We need our own servo for the robot kits. Schools and hobbyists build arms and walkers with them, and with a single shaft the U-brackets twist. So I want a dual-shaft digital position servo: a driven shaft on one face and an idler in line with it on the opposite face. It should lift 2.5 kg on a 100 mm arm before it stalls on 7.2 V, run at about 350°/s unloaded, and hold 0.8 N·m for as long as the user likes, in rooms from -10 to 50 °C. Travel is 180° for 500 to 2500 µs. Children will drive it past the end, so full torque there mustn't break anything. Free play at the horn should stay under 1.5°. The supply is 4.8 to 7.2 V, and a fresh two-cell pack at 8.4 V mustn't kill it.

It has to fit the brackets and horns we already sell. The body is 40 × 20.5 mm and 40.5 mm between the two faces, without ears. Only the area round the shafts may stand proud, by 2.5 mm at most. The shafts are 10 mm from the end where the lead leaves. Horns have the 25-tooth, 5.9 mm spline, 4 mm deep, with an M3 screw; the idler horn has a 6 mm bore, 3 mm deep, also M3. Brackets use 2.2 mm tapping screws, 5 mm deep, in pairs 15.4 mm apart. On the idler face the pairs are 7.6 and 4.8 mm behind the shaft and 12.4 and 27.6 mm ahead of it; on the output face there is one, 22.5 mm ahead. The plug is the usual three-way JR servo type. Keep it under 75 g without the lead, and in our red, which mustn't rub off in a classroom.

We'll sell 50,000 a year and have them made under contract. The maker builds small actuators and has die casting, stamping, moulding, machining, gear cutting, powder metal, heat treatment, plating, anodising and board assembly in house or nearby, and buys motors, bearings and fasteners from catalogues.

# The design

**From the arm back to the motor**

2.5 kg on 100 mm is 24.5 N × 0.1 m = 2.45 N·m at stall. The body is 20.5 mm wide, so with a wall on each side a motor of about 17 mm is the largest that fits. I take a brushed one, 17 × 18 mm: 17,000 rpm unloaded and 13 mN·m at 3.3 A on 7.2 V. For 350°/s, or 58.3 rpm, the reduction must be 17,000 / 58.3 = 292. The stall torque then needs a gear efficiency of 2.45 / (0.013 × 292) = 0.65. Fresh grease should give about 0.76 and so 2.9 N·m, which means that the train will sometimes see more than its rating.

The lasting load sets the case. 0.8 N·m takes about 0.9 A, and the winding has 7.2 / 3.3 = 2.2 Ω, so it makes 1.8 W cold. I estimate 25 K/W through a metal case, which gives 95 °C in a 50 °C room, and about 110 °C once hot copper has raised the resistance. That is the limit I set, so there is no margin to give away.

**Folding 292:1 into 20 mm**

A planetary train in line with the motor is the obvious compact choice. Floor and board take 4.7 mm, the motor with its end cap 18.8, four stages about 16 and one output bearing 3.5. That is 43 mm, against 41.5 mm up to the top of a neck round the shaft. It would also leave no place on the output axis for a position sensor.

So the motor stands beside the output shaft, pinion up, with four spur stages above it: 9:51, 11:49, 10:35 and 10:33. The output is 10 mm from one end, and the motor's pocket and wall take 10.25 mm at the other, which leaves 19.75 mm between the axes. Three compound gears on pins of their own would need 9 + 9 + 9 + 10.75 = 37.75 mm in a row. I fold the train instead. The first and third gears share a middle pin, and the second turns directly over the motor. The row is then 10.75 + 9 = 19.75 mm.

The second gear's pin has to stand above the motor pinion. A post on the gear deck bridges the pinion, with a window through which the first wheel reaches it. The second wheel is shaped like a hat and turns round the post.

The last mesh carries 2.45 / 0.00825 = 297 N, so its teeth are 4 mm wide and both gears are case-hardened steel. So are the first and second pinions and the third wheel. The motor pinion and the first two wheels carry far less and are brass. In each compound gear the pinion's teeth are turned down at one end and pressed into a toothed hole in the wheel, so the torque goes through teeth and not through friction.

Most of the backlash sits in the fast stages, where little of it reaches the horn. The four stages have 0.08, 0.08, 0.06 and 0.05 mm. At the horn that adds up to 0.6°, or 1.3° if every pair of centres is 0.1 mm too far apart.

**Holding the output shaft**

Two bearings above the output wheel would be simple to house. But with centres 3.5 mm apart and the mesh at least 3.75 mm below the nearer one, that one would see over 600 N. I put one bearing on each side of the mesh, 14.75 mm apart: 6 × 13 × 3.5 in the gear cover and 4 × 10 × 3 in the deck. The tooth force of 316 N splits into 167 N above and 149 N below. The arm's load at the end of the spline brings these to at most 203 and 161 N with the shaft level, against static ratings of about 350 and 270 N.

Position comes from a potentiometer under the shaft, through an acetal coupler with one flat. A magnetic sensor would wear less, but the shaft ends 15.6 mm above the board, so it would need a board of its own.

A lug on the output gear meets two blocks in the gear cover 10° beyond each end of travel. At a radius of 7.5 mm the stall force is 326 N. On 1.85 × 2.4 mm of contact that is 73 MPa, which is why the lug has a flat face and is not a round pin. The firmware should end the travel first.

**A metal belt between two mouldings**

An all-nylon case would be lighter, but 1.65 mm of nylon over the 580 mm² round the motor adds about 0.00165 / (0.3 × 0.00058) = 9.5 K/W, or 23 K at the hot motor's 2.4 W, which I don't have. With covers and deck in aluminium as well, their 13 g become about 26 g and the servo reaches 81 g. So only the middle shell is aluminium. It is cut from a 6063 extrusion, bored for the motor and anodised red. A die casting would need boring too, and the usual casting alloys take colour badly. Heat-conducting silicone fills the 0.1 mm round the motor.

The covers and deck are PA6-GF30 mouldings, which suits 50,000 a year. The deck carries the motor, both pins and the lower bearing, so one tool sets the centre distances at the lower ends; the gear cover holds the upper ends. I ask for seats within 0.04 mm, which the maker reaches by correcting the tools after the first mouldings. The tightest mesh could close by 0.07 mm, but the free play lets the centres open by only 0.06 mm, and swelling needs a share of that. The case parts register with 0.15 mm of play on each side for scatter and swelling, and small crush ribs bridge it.

The idler is a fixed 6 mm stub moulded on the bottom cover, 3.4 mm long above its collar. The full 24.5 N at its tip bends it at about 4 MPa.

Four 2 × 32 screws enter from the gear cover and cut their threads in the bottom cover. They end 5.8 mm from the idler face, and the bracket screws in the same corners go 5 mm deep, so the two don't touch.

**Wires and assembly**

One board lies across the bottom cover and is soldered straight to the motor's tabs. It carries the controller, a 3.3 V regulator and a four-transistor bridge. The 320 mm lead is bonded into a rubber grommet whose flange sits behind the wall. Three thin wires reach the potentiometer in a loop, long enough to solder them with the board beside the open case.

The deck is built up first: bush, post pin, lower bearing, then the first gear from the side, the middle pin, motor, output gear, coupler and potentiometer. It goes into the shell with the motor's pocket wet with adhesive. The second and third gears follow, greased, then the gear cover with the output at mid travel, the board, the grommet and the bottom cover. For service, four screws give access to the second and third gears. The motor is bonded in and stays.

**Against the brief**

The cut-out and the stronger upper bearing named below are not in the model yet and hold up its release.

- 2.45 N·m at stall: to be tested. By calculation it holds down to an efficiency of 0.65.
- 350°/s unloaded: to be tested. The figure comes from the bare motor's speed, and gear drag takes a little off it.
- 0.8 N·m lasting at 50 °C: to be tested. The winding is at its limit and 25 K/W is an estimate. If it runs hotter, the motor must give way to one that makes less heat at this torque.
- -10 °C: to be tested with the chosen grease.
- 180° for 500 to 2500 µs: the mechanism allows it, with stops at ±100°; the pulse scale is to be tested with the firmware.
- Full torque at the end of travel: missed until the board has its cut-out, since a lasting stall there burns the motor. The blocks see 73 MPa, or 86 MPa at the 2.9 N·m of fresh grease; to be tested with moist nylon. Running into them at speed adds the rotor's blow, which is still to be worked out, as is the bending at their roots.
- Free play under 1.5°: to be tested. With centres 0.1 mm too far apart the teeth would give 1.3°. The third gear's 0.03 mm of play on its pin shifts both its meshes and adds 0.03 × (1 + 2.5 / 7) / 8.25 rad = 0.3°; the two faster gears add up to 0.1°. That would make 1.7°, which is too much, so the centres may open by 0.06 mm at most, swelling included: 0.6° + 0.6 × 0.7° + 0.4° = 1.4°. The seats take up to 0.04 mm of that and leave 0.02 mm for swelling, or 0.2% of the 10.75 mm between the last two axes. The play of the bearings and the horn's spline comes on top and must be measured. If it takes more than the 0.1° left, the third gear's bore has to fit its pin more closely.
- 4.8 to 7.2 V, surviving 8.4 V: to be tested on the board. The fresh pack would raise the 2.9 N·m to 2.9 × 8.4 / 7.2 = 3.4 N·m, so the controller measures the supply and holds the motor's mean voltage to 7.2 V. At 8.4 V it switches the bridge on for at most 7.2 / 8.4 = 86% of the time.
- Body 40 × 20.5 × 40.5 mm, shafts and bracket holes: met. The neck stands 1 mm proud and the idler's pad and collar 2.1 mm, of the 2.5 mm allowed. The shafts are 10 mm from the lead's end, and the bracket holes are at the places asked for, 15.4 mm apart and 5.2 mm deep for 5 mm screws.
- Horns and plug: met but for the idler's fit. The 25-tooth, 5.9 mm spline stands 4.3 mm clear for a 4 mm socket, both horn screws are M3 and the plug is a three-way JR socket. The idler is 3.4 mm long for a 3 mm bore, but stub and bore are both 6 mm wide, so the stub's diameter must still be set from the horn's tolerance and the swelling.
- Under 75 g: met at about 68 g by adding up the pieces. My starting estimate of 60 g was low.
- Red that stays on: the shell is anodised red and the covers are black; wear to be tested. The buyer must say whether a red belt is enough; otherwise the covers need red nylon.
- 50,000 a year: not shown yet. All the processes are series ones, but the maker's cycle times for about 1,000 a week are to be worked out, and the extrusion has to be bought in.

The weakest piece is the 2 mm middle pin. I estimate 800 to 1000 MPa of bending at 2.45 N·m and up to 1200 MPa at 2.9 N·m, which hardened bearing steel stands, but a hard blow on the arm adds to it. That blow needs a sum of its own before release, and the pin must grow if it fails. A 20 mm horn at full torque loads the upper bearing to about 350 N, close to its static rating, and at 2.9 N·m to 350 × 2.9 / 2.45 = 414 N, which is over it. So that bearing must be replaced by one with a higher rating. A long stall will overheat the motor unless the firmware cuts it. Children will stall it, and 7.2 V × 3.3 A = 24 W then heats a metal shell they touch. The board needs a cut-out against a lasting stall or a hot shell that works even if the firmware hangs; tests must set its limits and show whether they shorten the 0.8 N·m hold in a hot room. I estimate 3 g of copper in the winding, which 24 W heats by 24 / (3 × 0.39) = 21 K every second, so a sensor for the shell comes too late for the winding and the current needs a time limit as well. The circuit, the longest stall and the hottest shell are still to be worked out. There is no brake and no sealing against water.

design.py (build123d, millimetres) builds the pieces and their assembly, and ends with product, the parts list, where each made piece names the folder of its shop programs. Its other words: bodies: what moves as one, the first standing still; joins: how the copies of a body hold; joints: a tree, each at 0 in the pose drawn; couples: gears, screws, belts and cables; cables: drawn only; order: each copy with the way it comes from, and how far; show: about six seconds of the product at work; yearly: how many are made in a year; spec: the ratings, loads, sizes and flows of such a product; drives: what moves each axis; tools: tool points with their payload; tolerances: datums, sizes and fits that matter, by piece. Part 1 of 2:

FILE: design.py
"""Dual-shaft digital robot servo, 25 kg cm, 180 degrees.

The case's frame: X along its length (the lead leaves at -X), Y across, Z along the shafts from the idler's face.
"""
import math
from typing import NamedTuple

from build123d import *


# Case
CASE_L, CASE_W, CORNER_R = 40, 20.5, 1.2
BOTTOM_H, SHELL_H, TOP_H = 11.5, 17, 12
EDGE_W, EDGE_H = 1, 1.5  # chamfer round the covers' outer faces
DRAFT = 0.5
SCREW_X, SCREW_Y = 17.6, 7.7
SCREW_HOLE, SCREW_PILOT = 2.4, 1.6
NOTCH_R, NOTCH_DEPTH = 2.1, 2.7  # corner notches for the screws' heads
CASE_SCREW = (2, 32)
BRACKET_HOLE = 1.8  # for ST2.2 bracket screws
BRACKET_DEPTH, BRACKET_BOSS, BRACKET_NECK = 5.2, 4.4, 3.6  # the neck passes the board
BOTTOM_BRACKET_X = (-14.8, 2.4)
TOP_BRACKET_X = 12.5
REGISTER, REGISTER_CUT, REGISTER_R = 1, 4.4, 2.5  # eight-sided register of all case parts: wall, corner, radius
ROOM_CUT = 5.5  # the rooms inside leave more of the corners
REGISTER_PLAY, LEAD_IN, INNER_R = 0.15, 0.3, 0.5  # the play, on each side, takes the mouldings' scatter and swelling
RIB, RIB_X, RIB_Y, RIB_CRUSH = (1.5, 0.8), 13.2, 3.8, 0.04  # eight crush ribs bridge that play and centre each register
REGISTER_GAP = 5.6  # lip and rim break off where motor and output gear come near the wall

# Bottom cover
BOTTOM_WALL, BOTTOM_FLOOR, LIP_H = 2, 1.5, 1.1
PAD_D, PAD_H, PAD_R = 12.5, 1.5, 0.4
COLLAR_D, COLLAR_H = 7.2, 0.6
IDLER_D, IDLER_H, IDLER_HOLE = 6, 5.5, 2.5  # a fixed stub for the idler horn; an M3 screw forms its thread in the hole
IDLER_DEPTH, PAD_CORE_D = 6, (9.3, 5.4)
DIMPLE_D, DIMPLE_DEPTH = 1.4, 0.3
LEDGE_X, LEDGE_T, LEDGE_W, BOARD_PLAY = (-10.5, -3), 1.2, 1.2, 0.15  # they trap the board against the deck's legs

# Middle shell
SHELL_EDGE = 0.2  # chamfer along both seams
SHELL_WALL, RING_WALL, SLIT_W, SECTION_R = 1.5, 1, 2, 0.5
POCKET_PLAY = 0.1  # heat-conducting silicone adhesive fills it and cools the motor through the shell
LOWER_REBATE, UPPER_REBATE = 1.3, 5

# Gear deck
DECK_T, RIM_LAP, RIM_D = 2, 1.4, (15.2, 15.8)  # the rims' insides, round the output and round the motor
RIM_GAP_X = (-7.4, 9.2)  # the first gear slides in between the rims
PIP_D, PIP_H, PIP_AT = 0.7, 0.3, 1.6  # the gear cover seats on the shell and crushes a pip beside each screw
POST_D, POST_H, POST_DRAFT, POST_GRIP = 6.2, 6.2, 3, 2.6  # bridges the motor pinion
WINDOW_X, WINDOW_W, WINDOW_H = -0.95, 3, 2.2
CUP_D, CUP_FLOOR, POT_TUBE_D = 13.4, 1.2, 8.6  # round the lower bearing and the coupler
LEG_D, LEG_DRAFT, LEGS = 2.6, 1, [(-8, -6.9), (-1, 6.9)]  # the board is soldered lying on these and the motor's end cap
PEG_D, PEG_H, PEG_NOTCH = 1.2, 0.8, 1.4  # on the first leg; it clocks the board

# Gear cover
TOP_WALL, TIP_ROOM = 1.5, 0.3
NECK_D, NECK_H, SHAFT_HOLE = 15.2, 1, 6.4
BUSH_BOSS_D, SPINE_T, CORNER_PAD_R, CORNER_PAD_T = 7.6, 3, 3.1, 1.3
STOP_ANGLE, STOP_T, STOP_FROM, STOP_ROOM = 100, 4.5, 6.6, 0.4  # two blocks that take the stall torque
STOP_CORE_D, STOP_CORE_AT = 1.4, (8.3, 3.4)
TRAVEL = 90  # each way from the 1500 microsecond pulse


class Gear(NamedTuple):
    module: float
    teeth: int
    shift: float
    width: float
    backlash: float = 0.01  # most of it comes off the wheels, so that the pinions keep a land on their tips
    pressure: float = 20

    @property
    def pitch_r(self):
        return self.module * self.teeth / 2

    @property
    def tip_r(self):
        return self.pitch_r + self.module * (1 + self.shift)

    @property
    def root_r(self):
        return self.pitch_r - self.module * (1.25 - self.shift)


# Gear train, 292 : 1; the fast stages have the most backlash, since little of theirs reaches the output
SHIFT = 0.4
MOTOR_PINION, WHEEL_1 = Gear(0.3, 9, SHIFT, 2), Gear(0.3, 51, -SHIFT, 1, 0.07)
PINION_1, WHEEL_2 = Gear(0.3, 11, SHIFT, 3.9), Gear(0.3, 49, -SHIFT, 1.6, 0.07)
PINION_2, WHEEL_3 = Gear(0.4, 10, SHIFT, 5), Gear(0.4, 35, -SHIFT, 2, 0.05)
PINION_3, OUTPUT = Gear(0.5, 10, SHIFT, 6.9), Gear(0.5, 33, -SHIFT, 4, 0.04)
STUB_1, STUB_2, STUB_3 = (3.6, 1.1), (4.4, 2), (5.4, 2.3)  # each pinion's teeth are turned down to enter its wheel
PILOT_1, PILOT_2, PILOT_3 = 2.9, 3.4, 4.3  # drilled in the wheels before broaching
PRESS, BREAK = 0.02, 0.15
GEAR_ROOM, END_PLAY = 0.6, 0.2  # between faces that pass each other, and the gears' float on their pins
HAT_D, HAT_RECESS, HAT_H = 8, (6.6, 4.2), 6.1  # the second wheel stands over the post
PIN_D, MIDDLE_PIN_L, POST_PIN_L, PIN_SUNK = 2, 15.8, 9.8, 0.1  # DIN 5402 needle rollers, pressed in at the deck
PIN_BORE = 2.03  # reamed; the quench and the wheel's press together close it by 0.014 at most
BUSH_D, BUSH_L, BUSH_BORE, BUSH_PROUD, BUSH_PRESS = 5, 2.8, 2.01, 0.1, 0.04  # knurled
DECK_BUSH_BORE, DECK_BUSH_FLANGE = 1.95, (6.5, 0.4)  # drilled; the hard pin sizes it on the way in
SEAT_PLAY, CRUSH, CRUSH_R, CRUSH_RIBS = 0.04, 0.1, 0.3, 8  # moulded seats; ribs grip the bearings

# Output gear
SPLINE_TEETH, SPLINE_D, SPLINE_ROOT_D, SPLINE_LAND = 25, 5.9, 5.3, 0.18  # 25T servo horn spline
SPLINE_L, SPLINE_CLEAR = 4.5, 4.3  # a horn's socket, 4 deep, seats clear of the neck
HUB_D, LOWER_HUB_D, JOURNAL_PLAY, OUTPUT_PLAY = 6.6, 5.2, 0.005, 0.15
WEB_D, WEB_T = 11.8, 1.4  # the wheel is cored from below
HORN_THREAD, HORN_THREAD_DEPTH, HORN_DRILL = 3, 5.5, 2.5  # M3 horn screw
UPPER_BEARING, LOWER_BEARING = (6, 13, 3.5), (4, 10, 3)  # 618/6 and MR104, both open: bore, outside, width
RING_T, RELIEF = 0.7, 0.2  # a bearing ring's wall; a shoulder's relief over the other ring
LUG_T, LUG_H, LUG_R = 1.8, 2.8, 8.45  # meets the gear cover's stops
COUPLER_D, COUPLER_H, COUPLER_PLAY, TANG_L = 5.2, 4.2, 0.1, 2  # tight on the gear's tang, sliding on the potentiometer's shaft

# Motor
MOTOR_D, MOTOR_L, MOTOR_BOSS, MOTOR_CAP = 17, 18, (4, 1.2), (4, 0.8)  # the pilot in front, and the boss of the plastic end cap
MOTOR_SHAFT_D, MOTOR_SHAFT_FLAT, MOTOR_SHAFT_L, MOTOR_PINION_BORE = 1.5, 0.55, 3.8, 1.49
MOTOR_SCREW, MOTOR_SCREW_Y, MOTOR_SCREW_HOLE = (1.6, 4), 5.5, 1.8
TAB, TAB_Y, TAB_HOLE = (1.5, 0.3, 3), 5, 1.7

# Potentiometer
POT_D, POT_H, POT_BUSH = 11, 4.2, (6, 1.2)
POT_SHAFT_D, POT_FLAT, POT_FLOAT = 3, 1, 0.3  # one flat, so that it couples one way only; room at both ends of the coupling
POT_EAR_R, POT_EAR_ANGLES, POT_EAR_T, POT_BOSS_D = 7.3, (250, 60), 0.6, 3.4  # not opposite, so that it mounts one way only
POT_SCREW, POT_PILOT = (1.7, 6), 1.3
POT_LUG, POT_LUG_Y, POT_LUG_PITCH = (1.2, 0.3, 2), -3.5, 2

# Board and lead
BOARD_T, BOARD_INSET, BOARD_X, BOARD_CUT, BOARD_ROOM = 1, 2.4, (-15, 16), 3, 0.35
LEAD_PADS_X, LEAD_PAD_PITCH, LEAD_HOLE = -12.8, 2.4, 1
POT_PADS_AT, POT_PAD_PITCH, POT_HOLE = (-8, 6.2), 2, 0.7
WIRE_D = 1.4
POT_WIRE_D, POT_WIRE_PITCH, POT_LOOP_X, POT_LOOP_R = 0.7, 0.75, -0.8, 3  # the loop lets the board lie beside the open case
GROMMET_T, GROMMET_L, GROMMET_ROOT_W, GROMMET_TIP = 3.2, 6, 6.8, (6, 3.1)
GROMMET_W, GROMMET_DRAFT, GROMMET_FLANGE = 5.6, 3, (1, 8.6, 5.6)
LEAD_SQUEEZE, GROMMET_SQUEEZE = 0.2, 0.2  # on the lead, and on each side in the notch
SOCKET, SOCKET_PITCH = (14, 7.9, 2.6), 2.54  # JR servo socket
SOCKET_CELL, SOCKET_WINDOW, SOCKET_WINDOW_X = 1.7, (2.2, 1.7), 9.7
SOCKET_BEVEL, SOCKET_BEVEL_X = 0.5, 5.5  # keys it in the receiver
SOCKET_AT, SOCKET_YAW, SOCKET_PITCH_UP = (-65.5, 38, 10), 104, 23

# Axes and levels in the case's frame
OUTPUT_X = -10
MIDDLE_X = OUTPUT_X + OUTPUT.pitch_r + PINION_3.pitch_r
MOTOR_X = MIDDLE_X + WHEEL_1.pitch_r + MOTOR_PINION.pitch_r
TOP_Z = BOTTOM_H + SHELL_H
CASE_H = TOP_Z + TOP_H
DECK_Z = TOP_Z - UPPER_REBATE
GEAR_1_Z = DECK_Z + DECK_T + DECK_BUSH_FLANGE[1]
GEAR_2_Z = DECK_Z + DECK_T + POST_H
GEAR_3_Z = GEAR_1_Z + PINION_1.width
WHEEL_1_Z = GEAR_1_Z + STUB_1[1] - WHEEL_1.width
WHEEL_2_Z = GEAR_2_Z + STUB_2[1] - HAT_H
WHEEL_3_Z = GEAR_3_Z + PINION_3.width - STUB_3[1]
OUTPUT_Z = WHEEL_3_Z - GEAR_ROOM - OUTPUT.width
TOP_BUSH_Z = GEAR_3_Z + PINION_3.width + END_PLAY
UPPER_BEARING_Z = TOP_BUSH_Z + BUSH_PROUD
LOWER_BEARING_Z = DECK_Z + DECK_T - LOWER_BEARING[2]
TANG_Z = LOWER_BEARING_Z - RELIEF
COUPLER_Z = TANG_Z - COUPLER_H
SPLINE_Z = CASE_H + NECK_H + SPLINE_CLEAR
OUTPUT_L = SPLINE_Z - OUTPUT_Z
POT_Z = COUPLER_Z - POT_FLOAT - POT_BUSH[1]
BOARD_Z = DECK_Z - MOTOR_L - MOTOR_CAP[1] - BOARD_T
SCREW_Z = CASE_H - NOTCH_DEPTH
LEAD_Z = BOTTOM_H - GROMMET_T / 2
CORNERS = [(sx * SCREW_X, sy * SCREW_Y) for sx in (-1, 1) for sy in (-1, 1)]
INWARD = [Location((x, y, 0), (0, 0, math.degrees(math.atan2(-y / SCREW_Y, -x / SCREW_X)))) for x, y in CORNERS]
BRACKET_HOLES = [(x, sy * SCREW_Y) for x in BOTTOM_BRACKET_X for sy in (-1, 1)]
POT_EARS = [(POT_EAR_R * math.cos(math.radians(angle)), POT_EAR_R * math.sin(math.radians(angle))) for angle in POT_EAR_ANGLES]
UP = (Align.CENTER, Align.CENTER, Align.MIN)
DOWN = (Align.CENTER, Align.CENTER, Align.MAX)


def level(z):
    return Plane.XY.offset(z)


def lean(height, angle=DRAFT):
    return height * math.tan(math.radians(angle))


def outline(inset=0.0, z=0.0):
    """The case's plan, drawn in by inset."""
    with BuildSketch(level(z)) as plan:
        RectangleRounded(CASE_L - 2 * inset, CASE_W - 2 * inset, CORNER_R - inset / 2)
    return plan.sketch


def octagon(inset, z=0.0, cut=ROOM_CUT):
    """The eight-sided room that leaves the corners for the screws."""
    more = inset - REGISTER
    with BuildSketch(level(z)) as plan:
        Rectangle(CASE_L - 2 * inset, CASE_W - 2 * inset)
        chamfer(plan.vertices(), cut - more * (2 - math.sqrt(2)))
        fillet(plan.vertices(), REGISTER_R - more)
    return plan.sketch


def discs(d, z, points):
    with BuildSketch(level(z)) as plan:
        with Locations(*points):
            Circle(d / 2)
    return plan.sketch


def register(inset=0.0, z=0.0):
    """The outline of the shell's rebates and the gear cover's recess, drawn in by inset."""
    return octagon(REGISTER + inset, z, REGISTER_CUT)


def register_ribs(z):
    sunk = REGISTER - RIB_CRUSH + RIB[1] / 2
    with BuildSketch(level(z)) as plan:
        with GridLocations(2 * RIB_X, CASE_W - 2 * sunk, 2, 2):
            SlotOverall(*RIB)
        with GridLocations(CASE_L - 2 * sunk, 2 * RIB_Y, 2, 2):
            SlotOverall(*RIB, rotation=90)
    return plan.sketch


def register_gaps(x, z):
    """Gaps on both sides of the axis at x, and at the nearer end."""
    with BuildSketch(level(z)) as plan:
        with Locations((x, 0)):
            Rectangle(REGISTER_GAP, CASE_W)
        with Locations((math.copysign(CASE_L / 2, x), 0)):
            Rectangle(CASE_W, REGISTER_GAP)
    return plan.sketch


def screw_slits(z=0.0):
    """They open the four screw holes toward the inside."""
    with BuildSketch(level(z)) as plan:
        with Locations(*INWARD):
            Rectangle(2 * SCREW_HOLE, SLIT_W, align=(Align.MIN, Align.CENTER))
    return plan.sketch


def bearing_seat(size, z):
    with BuildSketch(level(z)) as plan:
        with Locations((OUTPUT_X, 0)):
            Circle((size[1] + SEAT_PLAY) / 2)
            with PolarLocations((size[1] - CRUSH) / 2 + CRUSH_R, CRUSH_RIBS):
                Circle(CRUSH_R, mode=Mode.SUBTRACT)
    return plan.sketch


def flatted(d, flat, z=0.0):
    """A shaft's section with one flat, on +X."""
    with BuildSketch(level(z)) as section:
        Circle(d / 2)
        with Locations((flat, 0)):
            Rectangle(d, d, align=(Align.MIN, Align.CENTER), mode=Mode.SUBTRACT)
    return section.sketch


def teeth(gear, tip_r=None, root_r=None, z=0.0):
    """Involute teeth with round roots, the first one on +X; tip_r and root_r cut them short."""
    tip_r, root_r = tip_r or gear.tip_r, root_r or gear.root_r
    alpha = math.radians(gear.pressure)
    base_r = gear.pitch_r * math.cos(alpha)
    thick = gear.module * (math.pi / 2 + 2 * gear.shift * math.tan(alpha)) - gear.backlash
    start_r = max(root_r + 0.35 * gear.module, base_r)
    radii = [start_r + (tip_r - start_r) * (k / 4) ** 1.5 for k in range(5)]

    def half(r):
        roll = math.acos(min(1, base_r / r))
        return thick / (2 * gear.pitch_r) + math.tan(alpha) - alpha - math.tan(roll) + roll

    def at(r, angle):
        return r * math.cos(angle), r * math.sin(angle)

    step = 2 * math.pi / gear.teeth
    with BuildSketch(level(z)) as plan:
        with BuildLine():
            for mid in (k * step for k in range(gear.teeth)):
                for side in (-1, 1):
                    Spline(*[at(r, mid + side * half(r)) for r in radii])
                ThreePointArc(at(tip_r, mid - half(tip_r)), at(tip_r, mid), at(tip_r, mid + half(tip_r)))
                ThreePointArc(at(start_r, mid + half(start_r)), at(root_r, mid + step / 2), at(start_r, mid + step - half(start_r)))
        make_face()
    return plan.sketch


def turned(profile):
    """A section for revolving about Z, from (radius, z) corners."""
    with BuildSketch(Plane.XZ) as section:
        with BuildLine():
            Polyline(*profile, close=True)
        make_face()
    return section.sketch


def cover_skin(height, way):
    """A cover's drafted, chamfered outside; its seam is on z = 0 and its face at way x height."""
    wall = height - EDGE_H
    with BuildPart() as skin:
        loft([outline(), outline(lean(wall), way * wall), outline(lean(wall) + EDGE_W, way * height)], ruled=True)
    return skin.part


def grommet_neck(plane, floor, height):
    with BuildSketch(plane) as neck:
        with Locations((0, floor)):
            Trapezoid(GROMMET_W + 2 * lean(height, GROMMET_DRAFT), height, 90 - GROMMET_DRAFT, rotation=180, align=(Align.CENTER, Align.MAX))
    return neck.sketch


def flange_pocket():
    """The flat seat for the grommet's flange."""
    thick, wide, high = GROMMET_FLANGE
    with BuildPart() as pocket:
        with BuildSketch(level(LEAD_Z - high / 2 - RELIEF)):
            with Locations((-CASE_L / 2 + BOTTOM_WALL, 0)):
                Rectangle(2 * thick, wide + 2 * RELIEF, align=(Align.MIN, Align.CENTER))
        extrude(amount=high + 2 * RELIEF, taper=-DRAFT)
    return pocket.part


def make_bottom_cover():
    """Carries the idler; its outer face is on z = 0."""
    axis, ledge, motor_end = [(OUTPUT_X, 0)], BOARD_Z - BOARD_PLAY - BOTTOM_FLOOR, DECK_Z - MOTOR_L - TIP_ROOM
    with BuildPart() as cover:
        with Locations((0, 0, BOTTOM_H)):
            add(cover_skin(BOTTOM_H, -1))
        extrude(octagon(BOTTOM_WALL, BOTTOM_H), BOTTOM_FLOOR - BOTTOM_H, taper=DRAFT, mode=Mode.SUBTRACT)
        fillet(cover.edges(Select.LAST).group_by(Axis.Z)[0], INNER_R)

        # Lip with its crush ribs, and room for the motor
        with BuildSketch(level(BOTTOM_H)):
            add(register(REGISTER_PLAY))
            add(register_ribs(0))
            add(octagon(BOTTOM_WALL), mode=Mode.SUBTRACT)
            add(register_gaps(MOTOR_X, 0), mode=Mode.SUBTRACT)
        extrude(amount=LIP_H, dir=(0, 0, 1))
        extrude(discs(MOTOR_D + 2 * RELIEF, motor_end, [(MOTOR_X, 0)]), BOTTOM_H, taper=-DRAFT, mode=Mode.SUBTRACT)

        # Idler on its collar and pad, cored from inside
        extrude(discs(PAD_D, 0, axis), -PAD_H, taper=3)
        fillet(cover.edges().group_by(Axis.Z)[0], PAD_R)
        extrude(discs(COLLAR_D, -PAD_H, axis), -COLLAR_H, taper=3)
        fillet(cover.edges().group_by(Axis.Z)[0], PAD_R)
        extrude(discs(IDLER_D, -PAD_H, axis), PAD_H - IDLER_H, taper=DRAFT)
        chamfer(cover.edges().group_by(Axis.Z)[0], LEAD_IN)
        with BuildSketch(level(BOTTOM_FLOOR)):
            with Locations(*axis):
                Circle(PAD_CORE_D[0] / 2)
                Circle(PAD_CORE_D[1] / 2, mode=Mode.SUBTRACT)
        extrude(amount=-PAD_H, mode=Mode.SUBTRACT)
        extrude(discs(IDLER_HOLE, -IDLER_H, axis), IDLER_DEPTH, taper=DRAFT, mode=Mode.SUBTRACT)
        extrude(discs(IDLER_HOLE + 2 * BREAK, -IDLER_H, axis), 2 * BREAK, taper=45, mode=Mode.SUBTRACT)
        extrude(discs(DIMPLE_D, 0, [(0, 0)]), DIMPLE_DEPTH, taper=20, mode=Mode.SUBTRACT)

        # Bracket bosses, board ledges and screw holes
        extrude(discs(BRACKET_BOSS, BOTTOM_FLOOR, BRACKET_HOLES), ledge, taper=DRAFT)
        extrude(discs(BRACKET_NECK, BOTTOM_FLOOR, BRACKET_HOLES), BRACKET_DEPTH + 1 - BOTTOM_FLOOR, taper=DRAFT)
        with BuildSketch(level(BOTTOM_FLOOR)):
            with Locations(*[(x, sy * (CASE_W / 2 - BOTTOM_WALL)) for x in LEDGE_X for sy in (-1, 1)]):
                Rectangle(LEDGE_T, 2 * LEDGE_W)
        extrude(amount=ledge, taper=DRAFT)
        extrude(discs(BRACKET_HOLE, 0, BRACKET_HOLES + CORNERS), BRACKET_DEPTH, mode=Mode.SUBTRACT)
        extrude(discs(BRACKET_HOLE + 2 * BREAK, 0, BRACKET_HOLES + CORNERS), 2 * BREAK, taper=45, mode=Mode.SUBTRACT)
        extrude(discs(SCREW_PILOT, 0, CORNERS), BOTTOM_H, mode=Mode.SUBTRACT)
        extrude(discs(SCREW_PILOT + 2 * LEAD_IN, BOTTOM_H, CORNERS), -2 * LEAD_IN, taper=45, mode=Mode.SUBTRACT)

        # Notch for the grommet
        extrude(grommet_neck(Plane.YZ.offset(-CASE_L / 2), BOTTOM_H - GROMMET_T, GROMMET_T + LIP_H), BOTTOM_WALL + GROMMET_FLANGE[0], mode=Mode.SUBTRACT)
        add(flange_pocket(), mode=Mode.SUBTRACT)
    return cover.part


def shell_section(stock=0.0):
    """The extruded section: electronics bay, motor pocket with stock on its wall, and four open screw channels."""
    with BuildSketch() as section:
        add(octagon(SHELL_WALL))
        with Locations((MOTOR_X, 0)):
            Circle(MOTOR_D / 2 + POCKET_PLAY + RING_WALL, mode=Mode.SUBTRACT)
            Rectangle(CASE_L, CASE_W, align=(Align.MIN, Align.CENTER), mode=Mode.SUBTRACT)
        fillet(section.vertices().group_by(Axis.X)[-1], 2 * SECTION_R)
        with Locations((MOTOR_X, 0)):
            Circle(MOTOR_D / 2 + POCKET_PLAY - stock)
        add(discs(SCREW_HOLE, 0, CORNERS))
        add(screw_slits())
    return outline() - section.sketch


def make_middle_shell():
    with BuildPart() as shell:
        extrude(shell_section(), SHELL_H, dir=(0, 0, 1))
        chamfer([edge for end in shell.faces().filter_by(Plane.XY) for edge in end.outer_wire().edges()], SHELL_EDGE)
        for z, way, depth in ((0, 1, LOWER_REBATE), (SHELL_H, -1, UPPER_REBATE)):
            extrude(register(0, z), way * depth, mode=Mode.SUBTRACT)
            extrude(register(0, z + way * LEAD_IN), -way * LEAD_IN, taper=-45, mode=Mode.SUBTRACT)
    return shell.part


def deck_window(length=CASE_W):
    """The way across the post through which the first wheel reaches the motor pinion; it widens toward +Y."""
    with BuildPart() as window:
        for y, grown in ((-POST_D / 2, 0), (length, lean(length + POST_D / 2))):
            with BuildSketch(Plane.XZ.offset(-y)):
                with Locations((MOTOR_X + WINDOW_X + grown, DECK_T)):
                    Rectangle(WINDOW_W + 2 * grown, WINDOW_H + grown, align=(Align.MAX, Align.MIN))
        loft()
    return window.part


def make_gear_deck():
    """Carries motor, potentiometer, pins and the lower bearing; its underside is on z = 0."""
    output, middle, motor = [(OUTPUT_X, 0)], [(MIDDLE_X, 0)], [(MOTOR_X, 0)]
    rim_top, under_gear = UPPER_REBATE + RIM_LAP, OUTPUT_Z - DECK_Z - GEAR_ROOM
    shoulder, pot, board = LOWER_BEARING_Z - DECK_Z, POT_Z - DECK_Z, BOARD_Z + BOARD_T - DECK_Z
    with BuildPart() as deck:
        # Floor and two end rims, with crush ribs for shell and cover
        extrude(register(REGISTER_PLAY), rim_top, taper=DRAFT)
        for d, centre in zip(RIM_D, (output, motor)):
            extrude(discs(d, DECK_T, centre), rim_top, taper=-DRAFT, mode=Mode.SUBTRACT)
            fillet(deck.edges(Select.LAST).group_by(Axis.Z)[0], INNER_R)
        with BuildSketch(level(DECK_T)):
            with Locations((sum(RIM_GAP_X) / 2, 0)):
                Rectangle(RIM_GAP_X[1] - RIM_GAP_X[0], CASE_W)
        extrude(amount=rim_top, taper=-3, mode=Mode.SUBTRACT)
        extrude(discs(2 * (OUTPUT.tip_r + TIP_ROOM), under_gear, output), RIM_LAP, mode=Mode.SUBTRACT)
        extrude(register_gaps(OUTPUT_X, under_gear), RIM_LAP, mode=Mode.SUBTRACT)
        extrude(register_ribs(0), rim_top)
        with Locations(*INWARD):
            with Locations((PIP_AT, 0, rim_top)):
                Cone(PIP_D / 2, PIP_D / 4, PIP_H, align=UP)

        # What hangs under the floor: the bearing's cup, tube and bosses for the potentiometer, and the board's legs
        ears = [(OUTPUT_X + x, y) for x, y in POT_EARS]
        extrude(discs(CUP_D, 0, output), shoulder - CUP_FLOOR, taper=DRAFT)
        extrude(discs(POT_TUBE_D, 0, output), pot, taper=DRAFT)
        extrude(discs(POT_BOSS_D, 0, ears), pot, taper=DRAFT)
        extrude(discs(LEG_D, 0, LEGS), board, taper=LEG_DRAFT)
        extrude(discs(PEG_D, board, LEGS[:1]), -PEG_H, taper=POST_DRAFT)
        extrude(discs(POT_PILOT, pot, ears), DECK_T - pot, mode=Mode.SUBTRACT)

        # The lower bearing sits in the plane of the floor, which leads its load straight into the shell
        extrude(bearing_seat(LOWER_BEARING, shoulder), LOWER_BEARING[2], mode=Mode.SUBTRACT)
        extrude(discs(LOWER_BEARING[1] + 2 * LEAD_IN, DECK_T, output), -LEAD_IN - CRUSH, taper=45, mode=Mode.SUBTRACT)
        extrude(discs(LOWER_BEARING[1] - 3 * RING_T, shoulder, output), -RELIEF, mode=Mode.SUBTRACT)
        extrude(discs(POT_BUSH[0] + SEAT_PLAY, pot, output), shoulder - pot, taper=DRAFT, mode=Mode.SUBTRACT)
        extrude(discs(POT_BUSH[0] + 2 * LEAD_IN, pot, output), 2 * LEAD_IN, taper=45, mode=Mode.SUBTRACT)

        # Seat of the deck bush
        extrude(discs(BUSH_D - BUSH_PRESS, 0, middle), DECK_T, mode=Mode.SUBTRACT)
        extrude(discs(BUSH_D + 2 * LEAD_IN, DECK_T, middle), -2 * LEAD_IN, taper=45, mode=Mode.SUBTRACT)

        # Post over the motor pinion; the motor's pilot is tight and closed all round
        extrude(discs(POST_D, DECK_T, motor), POST_H, taper=POST_DRAFT)
        add(deck_window(), mode=Mode.SUBTRACT)
        extrude(discs(MOTOR_BOSS[0] - PRESS, 0, motor), DECK_T + WINDOW_H, mode=Mode.SUBTRACT)
        extrude(discs(MOTOR_BOSS[0] + 2 * LEAD_IN, 0, motor), 2 * LEAD_IN, taper=45, mode=Mode.SUBTRACT)
        extrude(discs(PIN_D - PRESS, DECK_T + POST_H, motor), -POST_GRIP, mode=Mode.SUBTRACT)
        extrude(discs(PIN_D + 2 * BREAK, DECK_T + POST_H, motor), -2 * BREAK, taper=45, mode=Mode.SUBTRACT)
        extrude(discs(MOTOR_SCREW_HOLE, 0, [(MOTOR_X, -MOTOR_SCREW_Y), (MOTOR_X, MOTOR_SCREW_Y)]), DECK_T, mode=Mode.SUBTRACT)
    return deck.part


def make_gear_cover():
    """Carries the upper bearing, two bushes and the stops; its seam is on z = 0."""
    output, pins = [(OUTPUT_X, 0)], [(MIDDLE_X, 0), (MOTOR_X, 0)]
    ceiling, seats, notch = TOP_H - TOP_WALL, UPPER_BEARING_Z - TOP_Z, TOP_H - NOTCH_DEPTH
    recess, over_gear = RIM_LAP + PIP_H - RIB_CRUSH, OUTPUT_Z + OUTPUT.width + STOP_ROOM - TOP_Z
    brackets = [(TOP_BRACKET_X, -SCREW_Y), (TOP_BRACKET_X, SCREW_Y)]
    with BuildPart() as cover:
        add(cover_skin(TOP_H, 1))
        extrude(discs(NECK_D + 2 * lean(NECK_H, 15), TOP_H, output), NECK_H, taper=15)
        extrude(octagon(TOP_WALL), ceiling, taper=DRAFT, mode=Mode.SUBTRACT)
        fillet(cover.edges(Select.LAST).group_by(Axis.Z)[-1], INNER_R)

        # Recess for the deck's rims
        extrude(register(), recess, mode=Mode.SUBTRACT)
        extrude(register(0, LEAD_IN), -LEAD_IN, taper=-45, mode=Mode.SUBTRACT)
        extrude(screw_slits(), recess, mode=Mode.SUBTRACT)

        # What hangs from the ceiling: seats, their spine and ties, corner pads and bracket bosses
        with BuildSketch(level(ceiling)):
            with Locations(*output):
                Circle(NECK_D / 2)
            with Locations(*pins):
                Circle(BUSH_BOSS_D / 2)
            with Locations(((OUTPUT_X + MOTOR_X) / 2, 0)):
                Rectangle(MOTOR_X - OUTPUT_X, SPINE_T)
            with Locations(*INWARD[:2]):
                Rectangle(2 * CORNER_PAD_R, SPINE_T, align=(Align.MIN, Align.CENTER))
        extrude(amount=seats - ceiling)
        with BuildSketch(level(ceiling)):
            with Locations(*CORNERS):
                Circle(CORNER_PAD_R)
            add(octagon(REGISTER), mode=Mode.INTERSECT)
        extrude(amount=notch - CORNER_PAD_T - ceiling)
        extrude(discs(BRACKET_BOSS, ceiling, brackets), TOP_WALL - BRACKET_DEPTH - 1, taper=DRAFT)
        extrude(discs(2 * (OUTPUT.tip_r + TIP_ROOM), 0, output), seats, taper=DRAFT, mode=Mode.SUBTRACT)

        # Bearing seat and bush seats
        extrude(bearing_seat(UPPER_BEARING, seats), UPPER_BEARING[2], mode=Mode.SUBTRACT)
        extrude(discs(UPPER_BEARING[1] + 2 * LEAD_IN, seats, output), LEAD_IN + CRUSH, taper=45, mode=Mode.SUBTRACT)
        extrude(discs(UPPER_BEARING[1] - 3 * RING_T, seats, output), UPPER_BEARING[2] + RELIEF, mode=Mode.SUBTRACT)
        extrude(discs(SHAFT_HOLE, seats, output), TOP_H, mode=Mode.SUBTRACT)
        extrude(discs(BUSH_D - BUSH_PRESS, seats, pins), BUSH_L - BUSH_PROUD, mode=Mode.SUBTRACT)
        extrude(discs(BUSH_D + 2 * LEAD_IN, seats, pins), 2 * LEAD_IN, taper=45, mode=Mode.SUBTRACT)

        # Stops, tied to ceiling and wall and clear of the bearing and the third wheel
        with BuildSketch(level(ceiling)):
            for side in (-1, 1):
                with Locations(Location((OUTPUT_X, 0, 0), (0, 0, side * (180 - STOP_ANGLE)))):
                    with Locations((STOP_FROM, -side * (LUG_T + STOP_T) / 2)):
                        Rectangle(CASE_W / 2, STOP_T, align=(Align.MIN, Align.CENTER))
                    with Locations((STOP_CORE_AT[0], -side * STOP_CORE_AT[1])):
                        Circle(STOP_CORE_D / 2, mode=Mode.SUBTRACT)
            add(octagon(REGISTER), mode=Mode.INTERSECT)
            with Locations((MIDDLE_X, 0)):
                Circle(WHEEL_3.tip_r + TIP_ROOM, mode=Mode.SUBTRACT)
        extrude(amount=over_gear - ceiling, taper=DRAFT)

        # Corner notches and screw holes
        with BuildSketch(level(notch)):
            with Locations(*[(x + math.copysign(NOTCH_R, x), y + math.copysign(NOTCH_R, y)) for x, y in CORNERS]):
                RectangleRounded(4 * NOTCH_R, 4 * NOTCH_R, NOTCH_R)
        extrude(amount=NOTCH_DEPTH, taper=-1, mode=Mode.SUBTRACT)
        extrude(discs(SCREW_HOLE, 0, CORNERS), TOP_H, taper=DRAFT, mode=Mode.SUBTRACT)
        extrude(discs(BRACKET_HOLE, TOP_H, brackets), -BRACKET_DEPTH, mode=Mode.SUBTRACT)
    return cover.part


def make_pin_bush():
    with BuildPart() as bush:
        Cylinder(BUSH_D / 2, BUSH_L, align=UP)
        Hole(BUSH_BORE / 2)
        chamfer(bush.edges().filter_by(GeomType.CIRCLE), BREAK)
    return bush.part


def make_deck_bush():
    """Grips the middle pin; its flange bears on z = 0."""
    with BuildPart() as bush:
        Cylinder(DECK_BUSH_FLANGE[0] / 2, DECK_BUSH_FLANGE[1], align=UP)
        Cylinder(BUSH_D / 2, DECK_T - PIN_SUNK, align=DOWN)
        Hole(DECK_BUSH_BORE / 2)
        rims = bush.edges().filter_by(GeomType.CIRCLE).group_by(Axis.Z)
        chamfer([*rims[0], rims[-1].sort_by(SortBy.RADIUS)[0]], BREAK)
    return bush.part


def make_motor_pinion():
    with BuildPart() as pinion:
        extrude(teeth(MOTOR_PINION), MOTOR_PINION.width, dir=(0, 0, 1))
        extrude(flatted(MOTOR_PINION_BORE, MOTOR_SHAFT_FLAT), MOTOR_PINION.width, mode=Mode.SUBTRACT)
    return pinion.part


def pinion_profile(gear, stub):
    """The turned blank of a pinion, with its stub at z = 0."""
    r, h = stub[0] / 2, stub[1]
    return [(r - LEAD_IN, 0), (r, LEAD_IN), (r, h), (gear.tip_r, h), (gear.tip_r, gear.width - BREAK), (gear.tip_r - BREAK, gear.width)]


def stubbed_pinion(gear, stub):
    with BuildPart() as pinion:
        revolve(turned([(PIN_BORE / 2, 0), *pinion_profile(gear, stub), (PIN_BORE / 2, gear.width)]), Axis.Z)
        extrude(teeth(gear, tip_r=gear.tip_r + PRESS), gear.width, dir=(0, 0, 1), mode=Mode.INTERSECT)
    return pinion.part


def toothed_hole(gear, stub, pilot):
    """Takes a pinion's stub, tight on the tips of its teeth."""
    return teeth(gear, tip_r=(stub[0] - PRESS) / 2, root_r=pilot / 2)


def make_first_pinion():
    return stubbed_pinion(PINION_1, STUB_1)


def make_second_pinion():
    return stubbed_pinion(PINION_2, STUB_2)


def make_third_pinion():
    return stubbed_pinion(PINION_3, STUB_3)


def make_first_wheel():
    with BuildPart() as wheel:
        extrude(teeth(WHEEL_1), WHEEL_1.width, dir=(0, 0, 1))
        extrude(toothed_hole(PINION_1, STUB_1, PILOT_1), WHEEL_1.width, dir=(0, 0, 1), mode=Mode.SUBTRACT)
    return wheel.part


def make_second_wheel():
    with BuildPart() as wheel:
        extrude(teeth(WHEEL_2), WHEEL_2.width, dir=(0, 0, 1))
        Cylinder(HAT_D / 2, HAT_H, align=UP)
        chamfer(wheel.edges().group_by(Axis.Z)[-1], LEAD_IN)
        Cylinder(HAT_RECESS[0] / 2, HAT_RECESS[1], align=UP, mode=Mode.SUBTRACT)
        extrude(toothed_hole(PINION_2, STUB_2, PILOT_2), HAT_H, dir=(0, 0, 1), mode=Mode.SUBTRACT)
    return wheel.part


def make_third_wheel():
    with BuildPart() as wheel:
        extrude(teeth(WHEEL_3), WHEEL_3.width, dir=(0, 0, 1))
        extrude(toothed_hole(PINION_3, STUB_3, PILOT_3), WHEEL_3.width, dir=(0, 0, 1), mode=Mode.SUBTRACT)
    return wheel.part


OUTPUT_SHOULDER = UPPER_BEARING_Z - OUTPUT_PLAY - OUTPUT_Z
LOWER_SHOULDER = LOWER_BEARING_Z + LOWER_BEARING[2] - OUTPUT_Z


def spline_section(z):
    step, corners = 360 / SPLINE_TEETH, []
    for k in range(SPLINE_TEETH):
        for d, mid in ((SPLINE_D, k * step), (SPLINE_ROOT_D, (k + 0.5) * step)):
            corners += [Vector(d / 2, 0).rotate(Axis.Z, mid + side * math.degrees(SPLINE_LAND / d)) for side in (-1, 1)]
    with BuildSketch(level(z)) as section:
        Polygon(*corners, align=None)
    return section.sketch


def make_output_gear():
    """Wheel, stop lug, two journals, spline and tang in one; the wheel's underside is on z = 0."""
    spline_z, tang_z, tip = OUTPUT_L - SPLINE_L, TANG_Z - OUTPUT_Z, SPLINE_D / 2
    with BuildPart() as gear:
        extrude(teeth(OUTPUT), OUTPUT.width, dir=(0, 0, 1))
        extrude(discs(WEB_D, 0, [(0, 0)]), OUTPUT.width - WEB_T, taper=3, mode=Mode.SUBTRACT)
        with Locations((0, 0, OUTPUT.width)):
            Box(LUG_R, LUG_T, LUG_H, align=(Align.MIN, Align.CENTER, Align.MIN))
            Cylinder(HUB_D / 2, OUTPUT_SHOULDER - OUTPUT.width, align=UP)
            Cylinder((UPPER_BEARING[0] - JOURNAL_PLAY) / 2, spline_z - OUTPUT.width, align=UP)
        chamfer(gear.edges().group_by(Axis.Z)[-1], LEAD_IN)
        extrude(spline_section(spline_z - LEAD_IN), SPLINE_L + LEAD_IN)
        revolve(turned([(tip - 0.4, OUTPUT_L + 0.2), (tip + 0.2, OUTPUT_L + 0.2), (tip + 0.2, OUTPUT_L - 0.4)]), Axis.Z, mode=Mode.SUBTRACT)

        # The lower hub passes the first wheel; its journal runs in the deck, and the tang drives the coupler
        extrude(discs(LOWER_HUB_D, OUTPUT.width - WEB_T, [(0, 0)]), LOWER_SHOULDER - OUTPUT.width + WEB_T, taper=DRAFT)
        fillet(gear.edges(Select.LAST).group_by(Axis.Z)[-1], INNER_R)
        extrude(discs(LOWER_BEARING[0] - JOURNAL_PLAY, LOWER_SHOULDER, [(0, 0)]), tang_z - LOWER_SHOULDER)
        chamfer(gear.edges().group_by(Axis.Z)[0], LEAD_IN)
        extrude(flatted(POT_SHAFT_D + COUPLER_PLAY + PRESS, POT_FLAT + PRESS, tang_z), -TANG_L)
        chamfer(gear.edges().group_by(Axis.Z)[0], LEAD_IN)

        # Core hole and horn thread
        extrude(discs(HORN_DRILL, OUTPUT_L, [(0, 0)]), OUTPUT.width - OUTPUT_L, mode=Mode.SUBTRACT)
        extrude(discs(HORN_THREAD, OUTPUT_L, [(0, 0)]), -HORN_THREAD_DEPTH, mode=Mode.SUBTRACT)
    return gear.part


def make_coupler():
    """A sleeve with one flat, inside and out, alike at both ends; two ribs press tang and shaft against that flat."""
    with BuildPart() as coupler:
        extrude(flatted(COUPLER_D, POT_FLAT + (COUPLER_D - POT_SHAFT_D) / 2), COUPLER_H, taper=DRAFT)
        with BuildSketch():
            add(flatted(POT_SHAFT_D + COUPLER_PLAY, POT_FLAT))
            with PolarLocations(POT_SHAFT_D / 2 - PRESS + CRUSH_R, 2, 135, 90, endpoint=True):
                Circle(CRUSH_R, mode=Mode.SUBTRACT)
        extrude(amount=COUPLER_H, mode=Mode.SUBTRACT)
        for z, way in ((0, 1), (COUPLER_H, -1)):
            mouth = flatted(POT_SHAFT_D + 2 * LEAD_IN, POT_FLAT + LEAD_IN - PRESS, z)
            extrude(mouth, way * (LEAD_IN + CRUSH), taper=45, mode=Mode.SUBTRACT)
    return coupler.part


def grommet_passage():
    """Its mouth widens inside the case, where the lead is fed in."""
    end = BOTTOM_WALL + GROMMET_FLANGE[0]
    with BuildPart() as passage:
        for x, grown in ((-GROMMET_L, 0), (end - LEAD_IN, 0), (end, 2 * LEAD_IN)):
            with BuildSketch(Plane.YZ.offset(x)):
                SlotOverall(3 * WIRE_D + grown, WIRE_D - LEAD_SQUEEZE + grown)
        loft(ruled=True)
    return passage.part


def make_grommet():
    """Strain relief, bonded to the lead; the case's end face is on x = 0 and the lead runs along X."""
    with BuildPart() as grommet:
        for x, width, thick in ((0, GROMMET_ROOT_W, GROMMET_T), (-GROMMET_L, *GROMMET_TIP)):
            with BuildSketch(Plane.YZ.offset(x)):
                RectangleRounded(width, thick, SECTION_R)
        loft()
        extrude(grommet_neck(Plane.YZ, -GROMMET_T / 2 - GROMMET_SQUEEZE, GROMMET_T + 2 * GROMMET_SQUEEZE), BOTTOM_WALL)
        with Locations((BOTTOM_WALL, 0, 0)):
            Box(*GROMMET_FLANGE, align=(Align.MIN, Align.CENTER, Align.CENTER))
        add(grommet_passage(), mode=Mode.SUBTRACT)
    return grommet.part


LEAD_PADS = [(LEAD_PADS_X, k * LEAD_PAD_PITCH) for k in (-1, 0, 1)]  # ground, supply, pulse
POT_PADS = [(POT_PADS_AT[0] + k * POT_PAD_PITCH, POT_PADS_AT[1]) for k in (-1, 0, 1)]  # ground, wiper, 3.3 V
MOTOR_PADS = [(MOTOR_X, -TAB_Y), (MOTOR_X, TAB_Y)]


def board_outline():
    with BuildSketch() as plan:
        with Locations((BOARD_X[0], 0)):
            Rectangle(BOARD_X[1] - BOARD_X[0], CASE_W - 2 * BOARD_INSET, align=(Align.MIN, Align.CENTER))
        chamfer(plan.vertices().group_by(Axis.X)[-1], BOARD_CUT)
        with Locations(*BRACKET_HOLES):
            Circle(BRACKET_NECK / 2 + BOARD_ROOM, mode=Mode.SUBTRACT)
        SlotCenterPoint((LEGS[0][0], -CASE_W / 2), LEGS[0], PEG_NOTCH, mode=Mode.SUBTRACT)
    return plan.sketch


def make_control_board():
    with BuildPart() as board:
        extrude(board_outline(), BOARD_T, dir=(0, 0, 1))
        for d, pads in ((LEAD_HOLE, LEAD_PADS), (POT_HOLE, POT_PADS), (TAB_HOLE, MOTOR_PADS)):
            extrude(discs(d, 0, pads), BOARD_T, mode=Mode.SUBTRACT)
    return board.part


# Bought parts

def make_motor():
    """Its front face is on z = 0."""
    with BuildPart() as motor:
        Cylinder(MOTOR_D / 2, MOTOR_L, align=DOWN)
        fillet(motor.edges().filter_by(GeomType.CIRCLE), 0.5)
        Cylinder(MOTOR_BOSS[0] / 2, MOTOR_BOSS[1], align=UP)
        with Locations((0, 0, -MOTOR_L)):
            Cylinder(MOTOR_CAP[0] / 2, MOTOR_CAP[1], align=DOWN)
            with Locations((0, -TAB_Y), (0, TAB_Y)):
                Box(*TAB, align=DOWN)
        extrude(discs(MOTOR_SHAFT_D + 2 * PRESS, MOTOR_BOSS[1], [(0, 0)]), -MOTOR_L, mode=Mode.SUBTRACT)
        extrude(discs(MOTOR_SCREW[0], 0, [(0, -MOTOR_SCREW_Y), (0, MOTOR_SCREW_Y)]), -3, mode=Mode.SUBTRACT)
    return motor.part


def make_motor_shaft():
    with BuildPart() as shaft:
        extrude(discs(MOTOR_SHAFT_D, MOTOR_SHAFT_L, [(0, 0)]), MOTOR_BOSS[1] - MOTOR_L - MOTOR_SHAFT_L)
        chamfer(shaft.edges().group_by(Axis.Z)[-1], LEAD_IN)
        with Locations((MOTOR_SHAFT_FLAT, 0, MOTOR_SHAFT_L)):
            Box(MOTOR_SHAFT_D, MOTOR_SHAFT_D, MOTOR_PINION.width, align=(Align.MIN, Align.CENTER, Align.MAX), mode=Mode.SUBTRACT)
    return shaft.part


def make_potentiometer():
    """Its front face is on z = 0."""
    with BuildPart() as pot:
        Cylinder(POT_D / 2, POT_H, align=DOWN)
        Cylinder(POT_BUSH[0] / 2, POT_BUSH[1], align=UP)
        with BuildSketch():
            for ear in POT_EARS:
                SlotCenterPoint((ear[0] / 2, ear[1] / 2), ear, POT_BOSS_D)
            with Locations(*POT_EARS):
                Circle(POT_SCREW[0] / 2 + 0.15, mode=Mode.SUBTRACT)
        extrude(amount=-POT_EAR_T)
        with Locations(*[(k * POT_LUG_PITCH, POT_LUG_Y, -POT_H) for k in (-1, 0, 1)]):
            Box(*POT_LUG, align=DOWN)
        extrude(discs(POT_SHAFT_D + 2 * PRESS, 1 - POT_H, [(0, 0)]), POT_H + POT_BUSH[1], mode=Mode.SUBTRACT)
    return pot.part


def make_potentiometer_shaft():
    with BuildPart() as shaft:
        extrude(discs(POT_SHAFT_D, 1 - POT_H, [(0, 0)]), POT_H - 1 + POT_BUSH[1])
        extrude(flatted(POT_SHAFT_D, POT_FLAT, POT_BUSH[1]), COUPLER_H - TANG_L)
        chamfer(shaft.edges().group_by(Axis.Z)[-1], LEAD_IN)
    return shaft.part


def bearing_ring(size, outer):
    bore, outside, width = size
    with BuildPart() as ring:
        if outer:
            Cylinder(outside / 2, width, align=UP)
            Hole(outside / 2 - RING_T)
            extrude(discs(outside - RING_T, RELIEF, [(0, 0)]), width - 2 * RELIEF)
            Hole(bore / 2 + RING_T + PRESS)
        else:
            Cylinder(bore / 2 + RING_T, width, align=UP)
            Hole(bore / 2)
    return ring.part


def make_upper_outer_ring():
    return bearing_ring(UPPER_BEARING, True)


def make_upper_inner_ring():
    return bearing_ring(UPPER_BEARING, False)


def make_lower_outer_ring():
    return bearing_ring(LOWER_BEARING, True)


def make_lower_inner_ring():
    return bearing_ring(LOWER_BEARING, False)


def roller(d, length):
    with BuildPart() as pin:
        Cylinder(d / 2, length, align=UP)
        chamfer(pin.edges().filter_by(GeomType.CIRCLE), LEAD_IN)
    return pin.part


def make_middle_pin():
    return roller(PIN_D, MIDDLE_PIN_L)


def make_post_pin():
    return roller(PIN_D, POST_PIN_L)


def pan_screw(d, length, head_d, head_h, point):
    """A cross-recessed pan head screw; the head bears on z = 0."""
    with BuildPart() as screw:
        Cylinder(head_d / 2, head_h, align=UP)
        fillet(screw.edges().group_by(Axis.Z)[-1], head_h / 2)
        revolve(turned([(0, 0), (d / 2, 0), (d / 2, point[1] - length), (point[0] / 2, -length), (0, -length)]), Axis.Z)
        with BuildSketch(level(head_h)):
            Rectangle(head_d / 2, d / 4)
            Rectangle(d / 4, head_d / 2)
        extrude(amount=-head_h / 2, mode=Mode.SUBTRACT)
    return screw.part


def make_case_screw():
    return pan_screw(*CASE_SCREW, 3.8, 1.66, (0.4, 1.6))


def make_motor_screw():
    return pan_screw(*MOTOR_SCREW, 3.2, 1.3, (1.2, 0.2))


def make_potentiometer_screw():
    return pan_screw(*POT_SCREW, 3.2, 1.4, (0.3, 1.36))


def make_socket():
    """The wires enter at x = 0; the latch windows face +Z."""
    length, width, thick = SOCKET
    ways = [k * SOCKET_PITCH for k in (-1, 0, 1)]
    with BuildPart() as socket:
        Box(SOCKET_BEVEL_X, width, thick, align=(Align.MIN, Align.CENTER, Align.CENTER))
        with BuildSketch(Plane.YZ) as nose:
            Rectangle(width, thick)
            chamfer(nose.vertices().group_by(Axis.Y)[-1], SOCKET_BEVEL)
        extrude(amount=length)
        with Locations(*[(0, y, 0) for y in ways]):
            Box(length - 1, SOCKET_CELL, SOCKET_CELL, align=(Align.MIN, Align.CENTER, Align.CENTER), mode=Mode.SUBTRACT)
            Box(length, 1, 1, align=(Align.MIN, Align.CENTER, Align.CENTER), mode=Mode.SUBTRACT)
        with Locations(*[(SOCKET_WINDOW_X, y, 0) for y in ways]):
            Box(*SOCKET_WINDOW, thick, align=UP, mode=Mode.SUBTRACT)
        with BuildSketch(level(thick / 2)):
            with Locations(*[(SOCKET_WINDOW_X, y + side * (SOCKET_CELL - 0.25) / 2) for y in ways for side in (-1, 1)]):
                Rectangle(2 * SOCKET_WINDOW[0], 0.25, align=(Align.MAX, Align.CENTER))
        extrude(amount=-0.3, mode=Mode.SUBTRACT)
    return socket.part


def make_socket_contact():
    """A box for a 0.64 mm pin with a barb that stands in the window."""
    with BuildPart() as contact:
        with BuildSketch(Plane.YZ.offset(2)):
            Rectangle(SOCKET_CELL, SOCKET_CELL)
            Rectangle(0.7, 0.7, mode=Mode.SUBTRACT)
        extrude(amount=SOCKET[0] - 3)
        with Locations((SOCKET_WINDOW_X - SOCKET_WINDOW[0] / 2, 0, SOCKET_CELL / 2)):
            Box(SOCKET_WINDOW[0] * 0.8, SOCKET_CELL - 0.3, 0.35, align=(Align.MIN, Align.CENTER, Align.MIN))
    return contact.part

CASE = Location((0, 0, CASE_W / 2), (-90, 0, 0))
PLUG = Pos(*SOCKET_AT) * Rot(0, 0, SOCKET_YAW) * Rot(0, -SOCKET_PITCH_UP, 0)
HALF_TURN, OVER = Rot(0, 0, 180), Rot(180, 0, 0)

if __name__ == "__main__":
    bush, case_screw, motor_screw, pot_screw, contact = make_pin_bush(), make_case_screw(), make_motor_screw(), make_potentiometer_screw(), make_socket_contact()
    assembly = Compound(children=[
        CASE * Pos(0, 0, BOTTOM_H) * make_middle_shell(),  # Middle shell-1
        CASE * make_bottom_cover(),  # Bottom cover-1
        CASE * Pos(0, 0, TOP_Z) * make_gear_cover(),  # Gear cover-1
        CASE * Pos(0, 0, DECK_Z) * make_gear_deck(),  # Gear deck-1
        *[CASE * Pos(x, y, SCREW_Z) * case_screw for x, y in CORNERS],  # Case screw
        CASE * Pos(MIDDLE_X, 0, DECK_Z + DECK_T) * make_deck_bush(),  # Deck bush-1
        CASE * Pos(MIDDLE_X, 0, TOP_BUSH_Z) * bush,  # Pin bush-1
        CASE * Pos(MOTOR_X, 0, TOP_BUSH_Z) * bush,  # Pin bush-2
        CASE * Pos(MIDDLE_X, 0, DECK_Z + PIN_SUNK) * make_middle_pin(),  # Middle pin-1
        CASE * Pos(MOTOR_X, 0, GEAR_2_Z - POST_GRIP) * make_post_pin(),  # Post pin-1
        CASE * Pos(MOTOR_X, 0, DECK_Z) * make_motor(),  # Motor-1
        CASE * Pos(MOTOR_X, 0, DECK_Z) * make_motor_shaft(),  # Motor shaft-1
        *[CASE * Pos(MOTOR_X, side * MOTOR_SCREW_Y, DECK_Z + DECK_T) * motor_screw for side in (-1, 1)],  # Motor screw
        CASE * Pos(MOTOR_X, 0, DECK_Z + MOTOR_SHAFT_L - MOTOR_PINION.width) * make_motor_pinion(),  # Motor pinion-1
        CASE * Pos(MIDDLE_X, 0, GEAR_1_Z) * make_first_pinion(),  # First pinion-1
        CASE * Pos(MIDDLE_X, 0, WHEEL_1_Z) * make_first_wheel(),  # First wheel-1
        CASE * Pos(MOTOR_X, 0, GEAR_2_Z) * make_second_pinion(),  # Second pinion-1
        CASE * Pos(MOTOR_X, 0, WHEEL_2_Z) * make_second_wheel(),  # Second wheel-1
        CASE * Pos(MIDDLE_X, 0, GEAR_3_Z + PINION_3.width) * OVER * make_third_pinion(),  # Third pinion-1
        CASE * Pos(MIDDLE_X, 0, WHEEL_3_Z) * HALF_TURN * make_third_wheel(),  # Third wheel-1
        CASE * Pos(OUTPUT_X, 0, OUTPUT_Z) * HALF_TURN * make_output_gear(),  # Output gear-1
        CASE * Pos(OUTPUT_X, 0, COUPLER_Z) * HALF_TURN * make_coupler(),  # Coupler-1
        CASE * Pos(OUTPUT_X, 0, UPPER_BEARING_Z) * make_upper_outer_ring(),  # Upper outer ring-1
        CASE * Pos(OUTPUT_X, 0, UPPER_BEARING_Z) * make_upper_inner_ring(),  # Upper inner ring-1
        CASE * Pos(OUTPUT_X, 0, LOWER_BEARING_Z) * make_lower_outer_ring(),  # Lower outer ring-1
        CASE * Pos(OUTPUT_X, 0, LOWER_BEARING_Z) * make_lower_inner_ring(),  # Lower inner ring-1
        CASE * Pos(OUTPUT_X, 0, POT_Z) * make_potentiometer(),  # Potentiometer-1
        CASE * Pos(OUTPUT_X, 0, POT_Z) * HALF_TURN * make_potentiometer_shaft(),  # Potentiometer shaft-1
        *[CASE * Pos(OUTPUT_X + x, y, POT_Z - POT_EAR_T) * OVER * pot_screw for x, y in POT_EARS],  # Potentiometer screw
        CASE * Pos(0, 0, BOARD_Z) * make_control_board(),  # Control board-1
        CASE * Pos(-CASE_L / 2, 0, LEAD_Z) * make_grommet(),  # Grommet-1
        PLUG * make_socket(),  # Socket-1
        *[PLUG * Pos(0, k * SOCKET_PITCH, 0) * contact for k in (-1, 0, 1)],  # Socket contact
    ])

LEAD_PATH = [
    (-36.5, 11.5, 9.5, -65), (-43, 11.5, 9, -45), (-50.5, 11.5, 9, -40), (-57.5, 12.5, 8.5, -60), (-63.5, 16, 7, -70),
    (-67.5, 21.5, 5, -50), (-67.5, 27, 2.5, -35), (-64.5, 34, 1.5, 10), (-62.5, 40, 1.5, 35), (-60.5, 45.5, 2, 50),
    (-56.5, 49, 3.5, 85), (-50, 47, 7, 120), (-40.5, 39.5, 11, 135), (-33.5, 30.5, 14, 135), (-28, 21, 16, 125),
    (-26, 13, 17, 125), (-27, 5.5, 16.5, 115), (-31.5, 0.5, 13, 90), (-37.5, -1.5, 9, 75), (-45, -0.5, 6, 75),
    (-51.5, 3, 4, 75), (-55, 8.5, 2, 90), (-55.5, 14, 2, 120), (-55, 21, 1.5, 170), (-55, 28, 1.5, 205),
    (-55, 35, 3, 215), (-54.5, 40.5, 5.5, 245), (-51.5, 43, 7.5, 305), (-47, 41, 8.5, 345), (-41.5, 35, 9.5, 340),
    (-35, 27.5, 11, 290), (-30.5, 18.5, 12.5, 225), (-30.5, 9.5, 13.5, 170), (-36, 5, 11.5, 130), (-44, 6, 8, 120),
    (-51.5, 10, 5.5, 90), (-57, 15, 5, 70), (-60, 20, 5, 50), (-62, 26, 6, 25), (-64, 33, 8, 10)]


def point(x, y, z, frame=CASE):
    return [round(v, 3) for v in (frame * Pos(x, y, z)).position]


def station(at, way, frame=CASE):
    """A point of a cable and its direction there."""
    return ["case", point(*at, frame), [round(a - b, 3) for a, b in zip(point(*way, frame), point(0, 0, 0, frame))]]


def lead_wire(k):
    """From its hole in the board through the grommet to its contact; k is -1 for ground, 0 for supply, 1 for the pulse."""
    mouth = (-CASE_L / 2 - GROMMET_L, k * WIRE_D, LEAD_Z)
    inside = [station((*LEAD_PADS[k + 1], BOARD_Z + BOARD_T), (0, 0, 1)),
              station((-CASE_L / 2 + BOTTOM_WALL + GROMMET_FLANGE[0], k * WIRE_D, LEAD_Z), (-1, 0, 0)),
              station(mouth, (-1, 0, 0))]
    middle = [Vector(point(mouth[0], 0, LEAD_Z)), *(Vector(row[:3]) for row in LEAD_PATH), Vector(SOCKET_AT)]
    outside = []
    for before, here, after, row in zip(middle, middle[1:], middle[2:], LEAD_PATH):
        along = ((here - before).normalized() + (after - here).normalized()).normalized()
        left, roll = Vector(0, 0, 1).cross(along).normalized(), math.radians(row[3])
        across = left * math.cos(roll) + along.cross(left) * math.sin(roll)
        outside.append(station(here + across * (k * WIRE_D), along, Location()))
    return inside + outside + [station((x, k * SOCKET_PITCH, 0), (1, 0, 0), PLUG) for x in (0, 2)]


def pot_wire(k):
    """From its hole in the board in a slack loop round the bulk capacitor to its lug; the three lie one over another."""
    pad, lug = (*POT_PADS[k + 1], BOARD_Z + BOARD_T), (OUTPUT_X - k * POT_LUG_PITCH, POT_LUG_Y, POT_Z - POT_H - POT_LUG[2])
    z, turn = (pad[2] + lug[2]) / 2 - k * POT_WIRE_PITCH, POT_LOOP_X - POT_LOOP_R
    return [station(pad, (0, 0, 1)), station((turn, pad[1], z), (1, 0, 0)), station((POT_LOOP_X, pad[1] - POT_LOOP_R, z), (0, -1, 0)),
            station((POT_LOOP_X, lug[1] + POT_LOOP_R, z), (0, -1, 0)), station((turn, lug[1], z), (-1, 0, 0)),
            station((lug[0] + lug[2] - z, lug[1], z), (-1, 0, 0)), station(lug, (0, 0, 1))]


def hinge(name, x, z, **more):
    return {"name": name, "type": "hinge", "on": "case", "moves": name, "at": point(x, 0, z), "axis": [0, 1, 0], **more}


def mesh(follows, drive, pinion, wheel, between):
    return {"follows": follows, "drive": drive, "ratio": -wheel.teeth / pinion.teeth, "between": between}


def put(copies, way=None, travel=20):
    return {"put": copies.split(", "), **({"from": way, "travel": travel} if way else {})}


def seat(x, z, d):
    return {"at": [x, 0, z], "d": d, "position": 0.08}


def made(material, finish):
    return {"material": material, "finish": finish}


SEAT_LEVEL = UPPER_BEARING_Z - TOP_Z + 1
ABOVE, BELOW = [0, 1, 0], [0, -1, 0]  # from the spline's side, from the idler's side
NYLON, BRASS, GEAR_STEEL = made("PA6-GF30", "#1d1f20 plastic"), made("brass C360", "brass"), made("case-hardening steel 16MnCr5", "steel")
MADE = {"Middle shell": made("aluminium 6063-T6", "#e01812 anodised aluminium"), "Bottom cover": NYLON, "Gear cover": NYLON, "Gear deck": NYLON,
        "Deck bush": BRASS, "Pin bush": BRASS, "Motor pinion": BRASS, "First wheel": BRASS, "Second wheel": BRASS,
        "First pinion": GEAR_STEEL, "Second pinion": GEAR_STEEL, "Third pinion": GEAR_STEEL, "Third wheel": GEAR_STEEL, "Output gear": GEAR_STEEL,
        "Coupler": made("acetal (POM)", "white plastic"), "Grommet": made("rubber NBR", "black rubber"), "Control board": made("FR4", "green")}
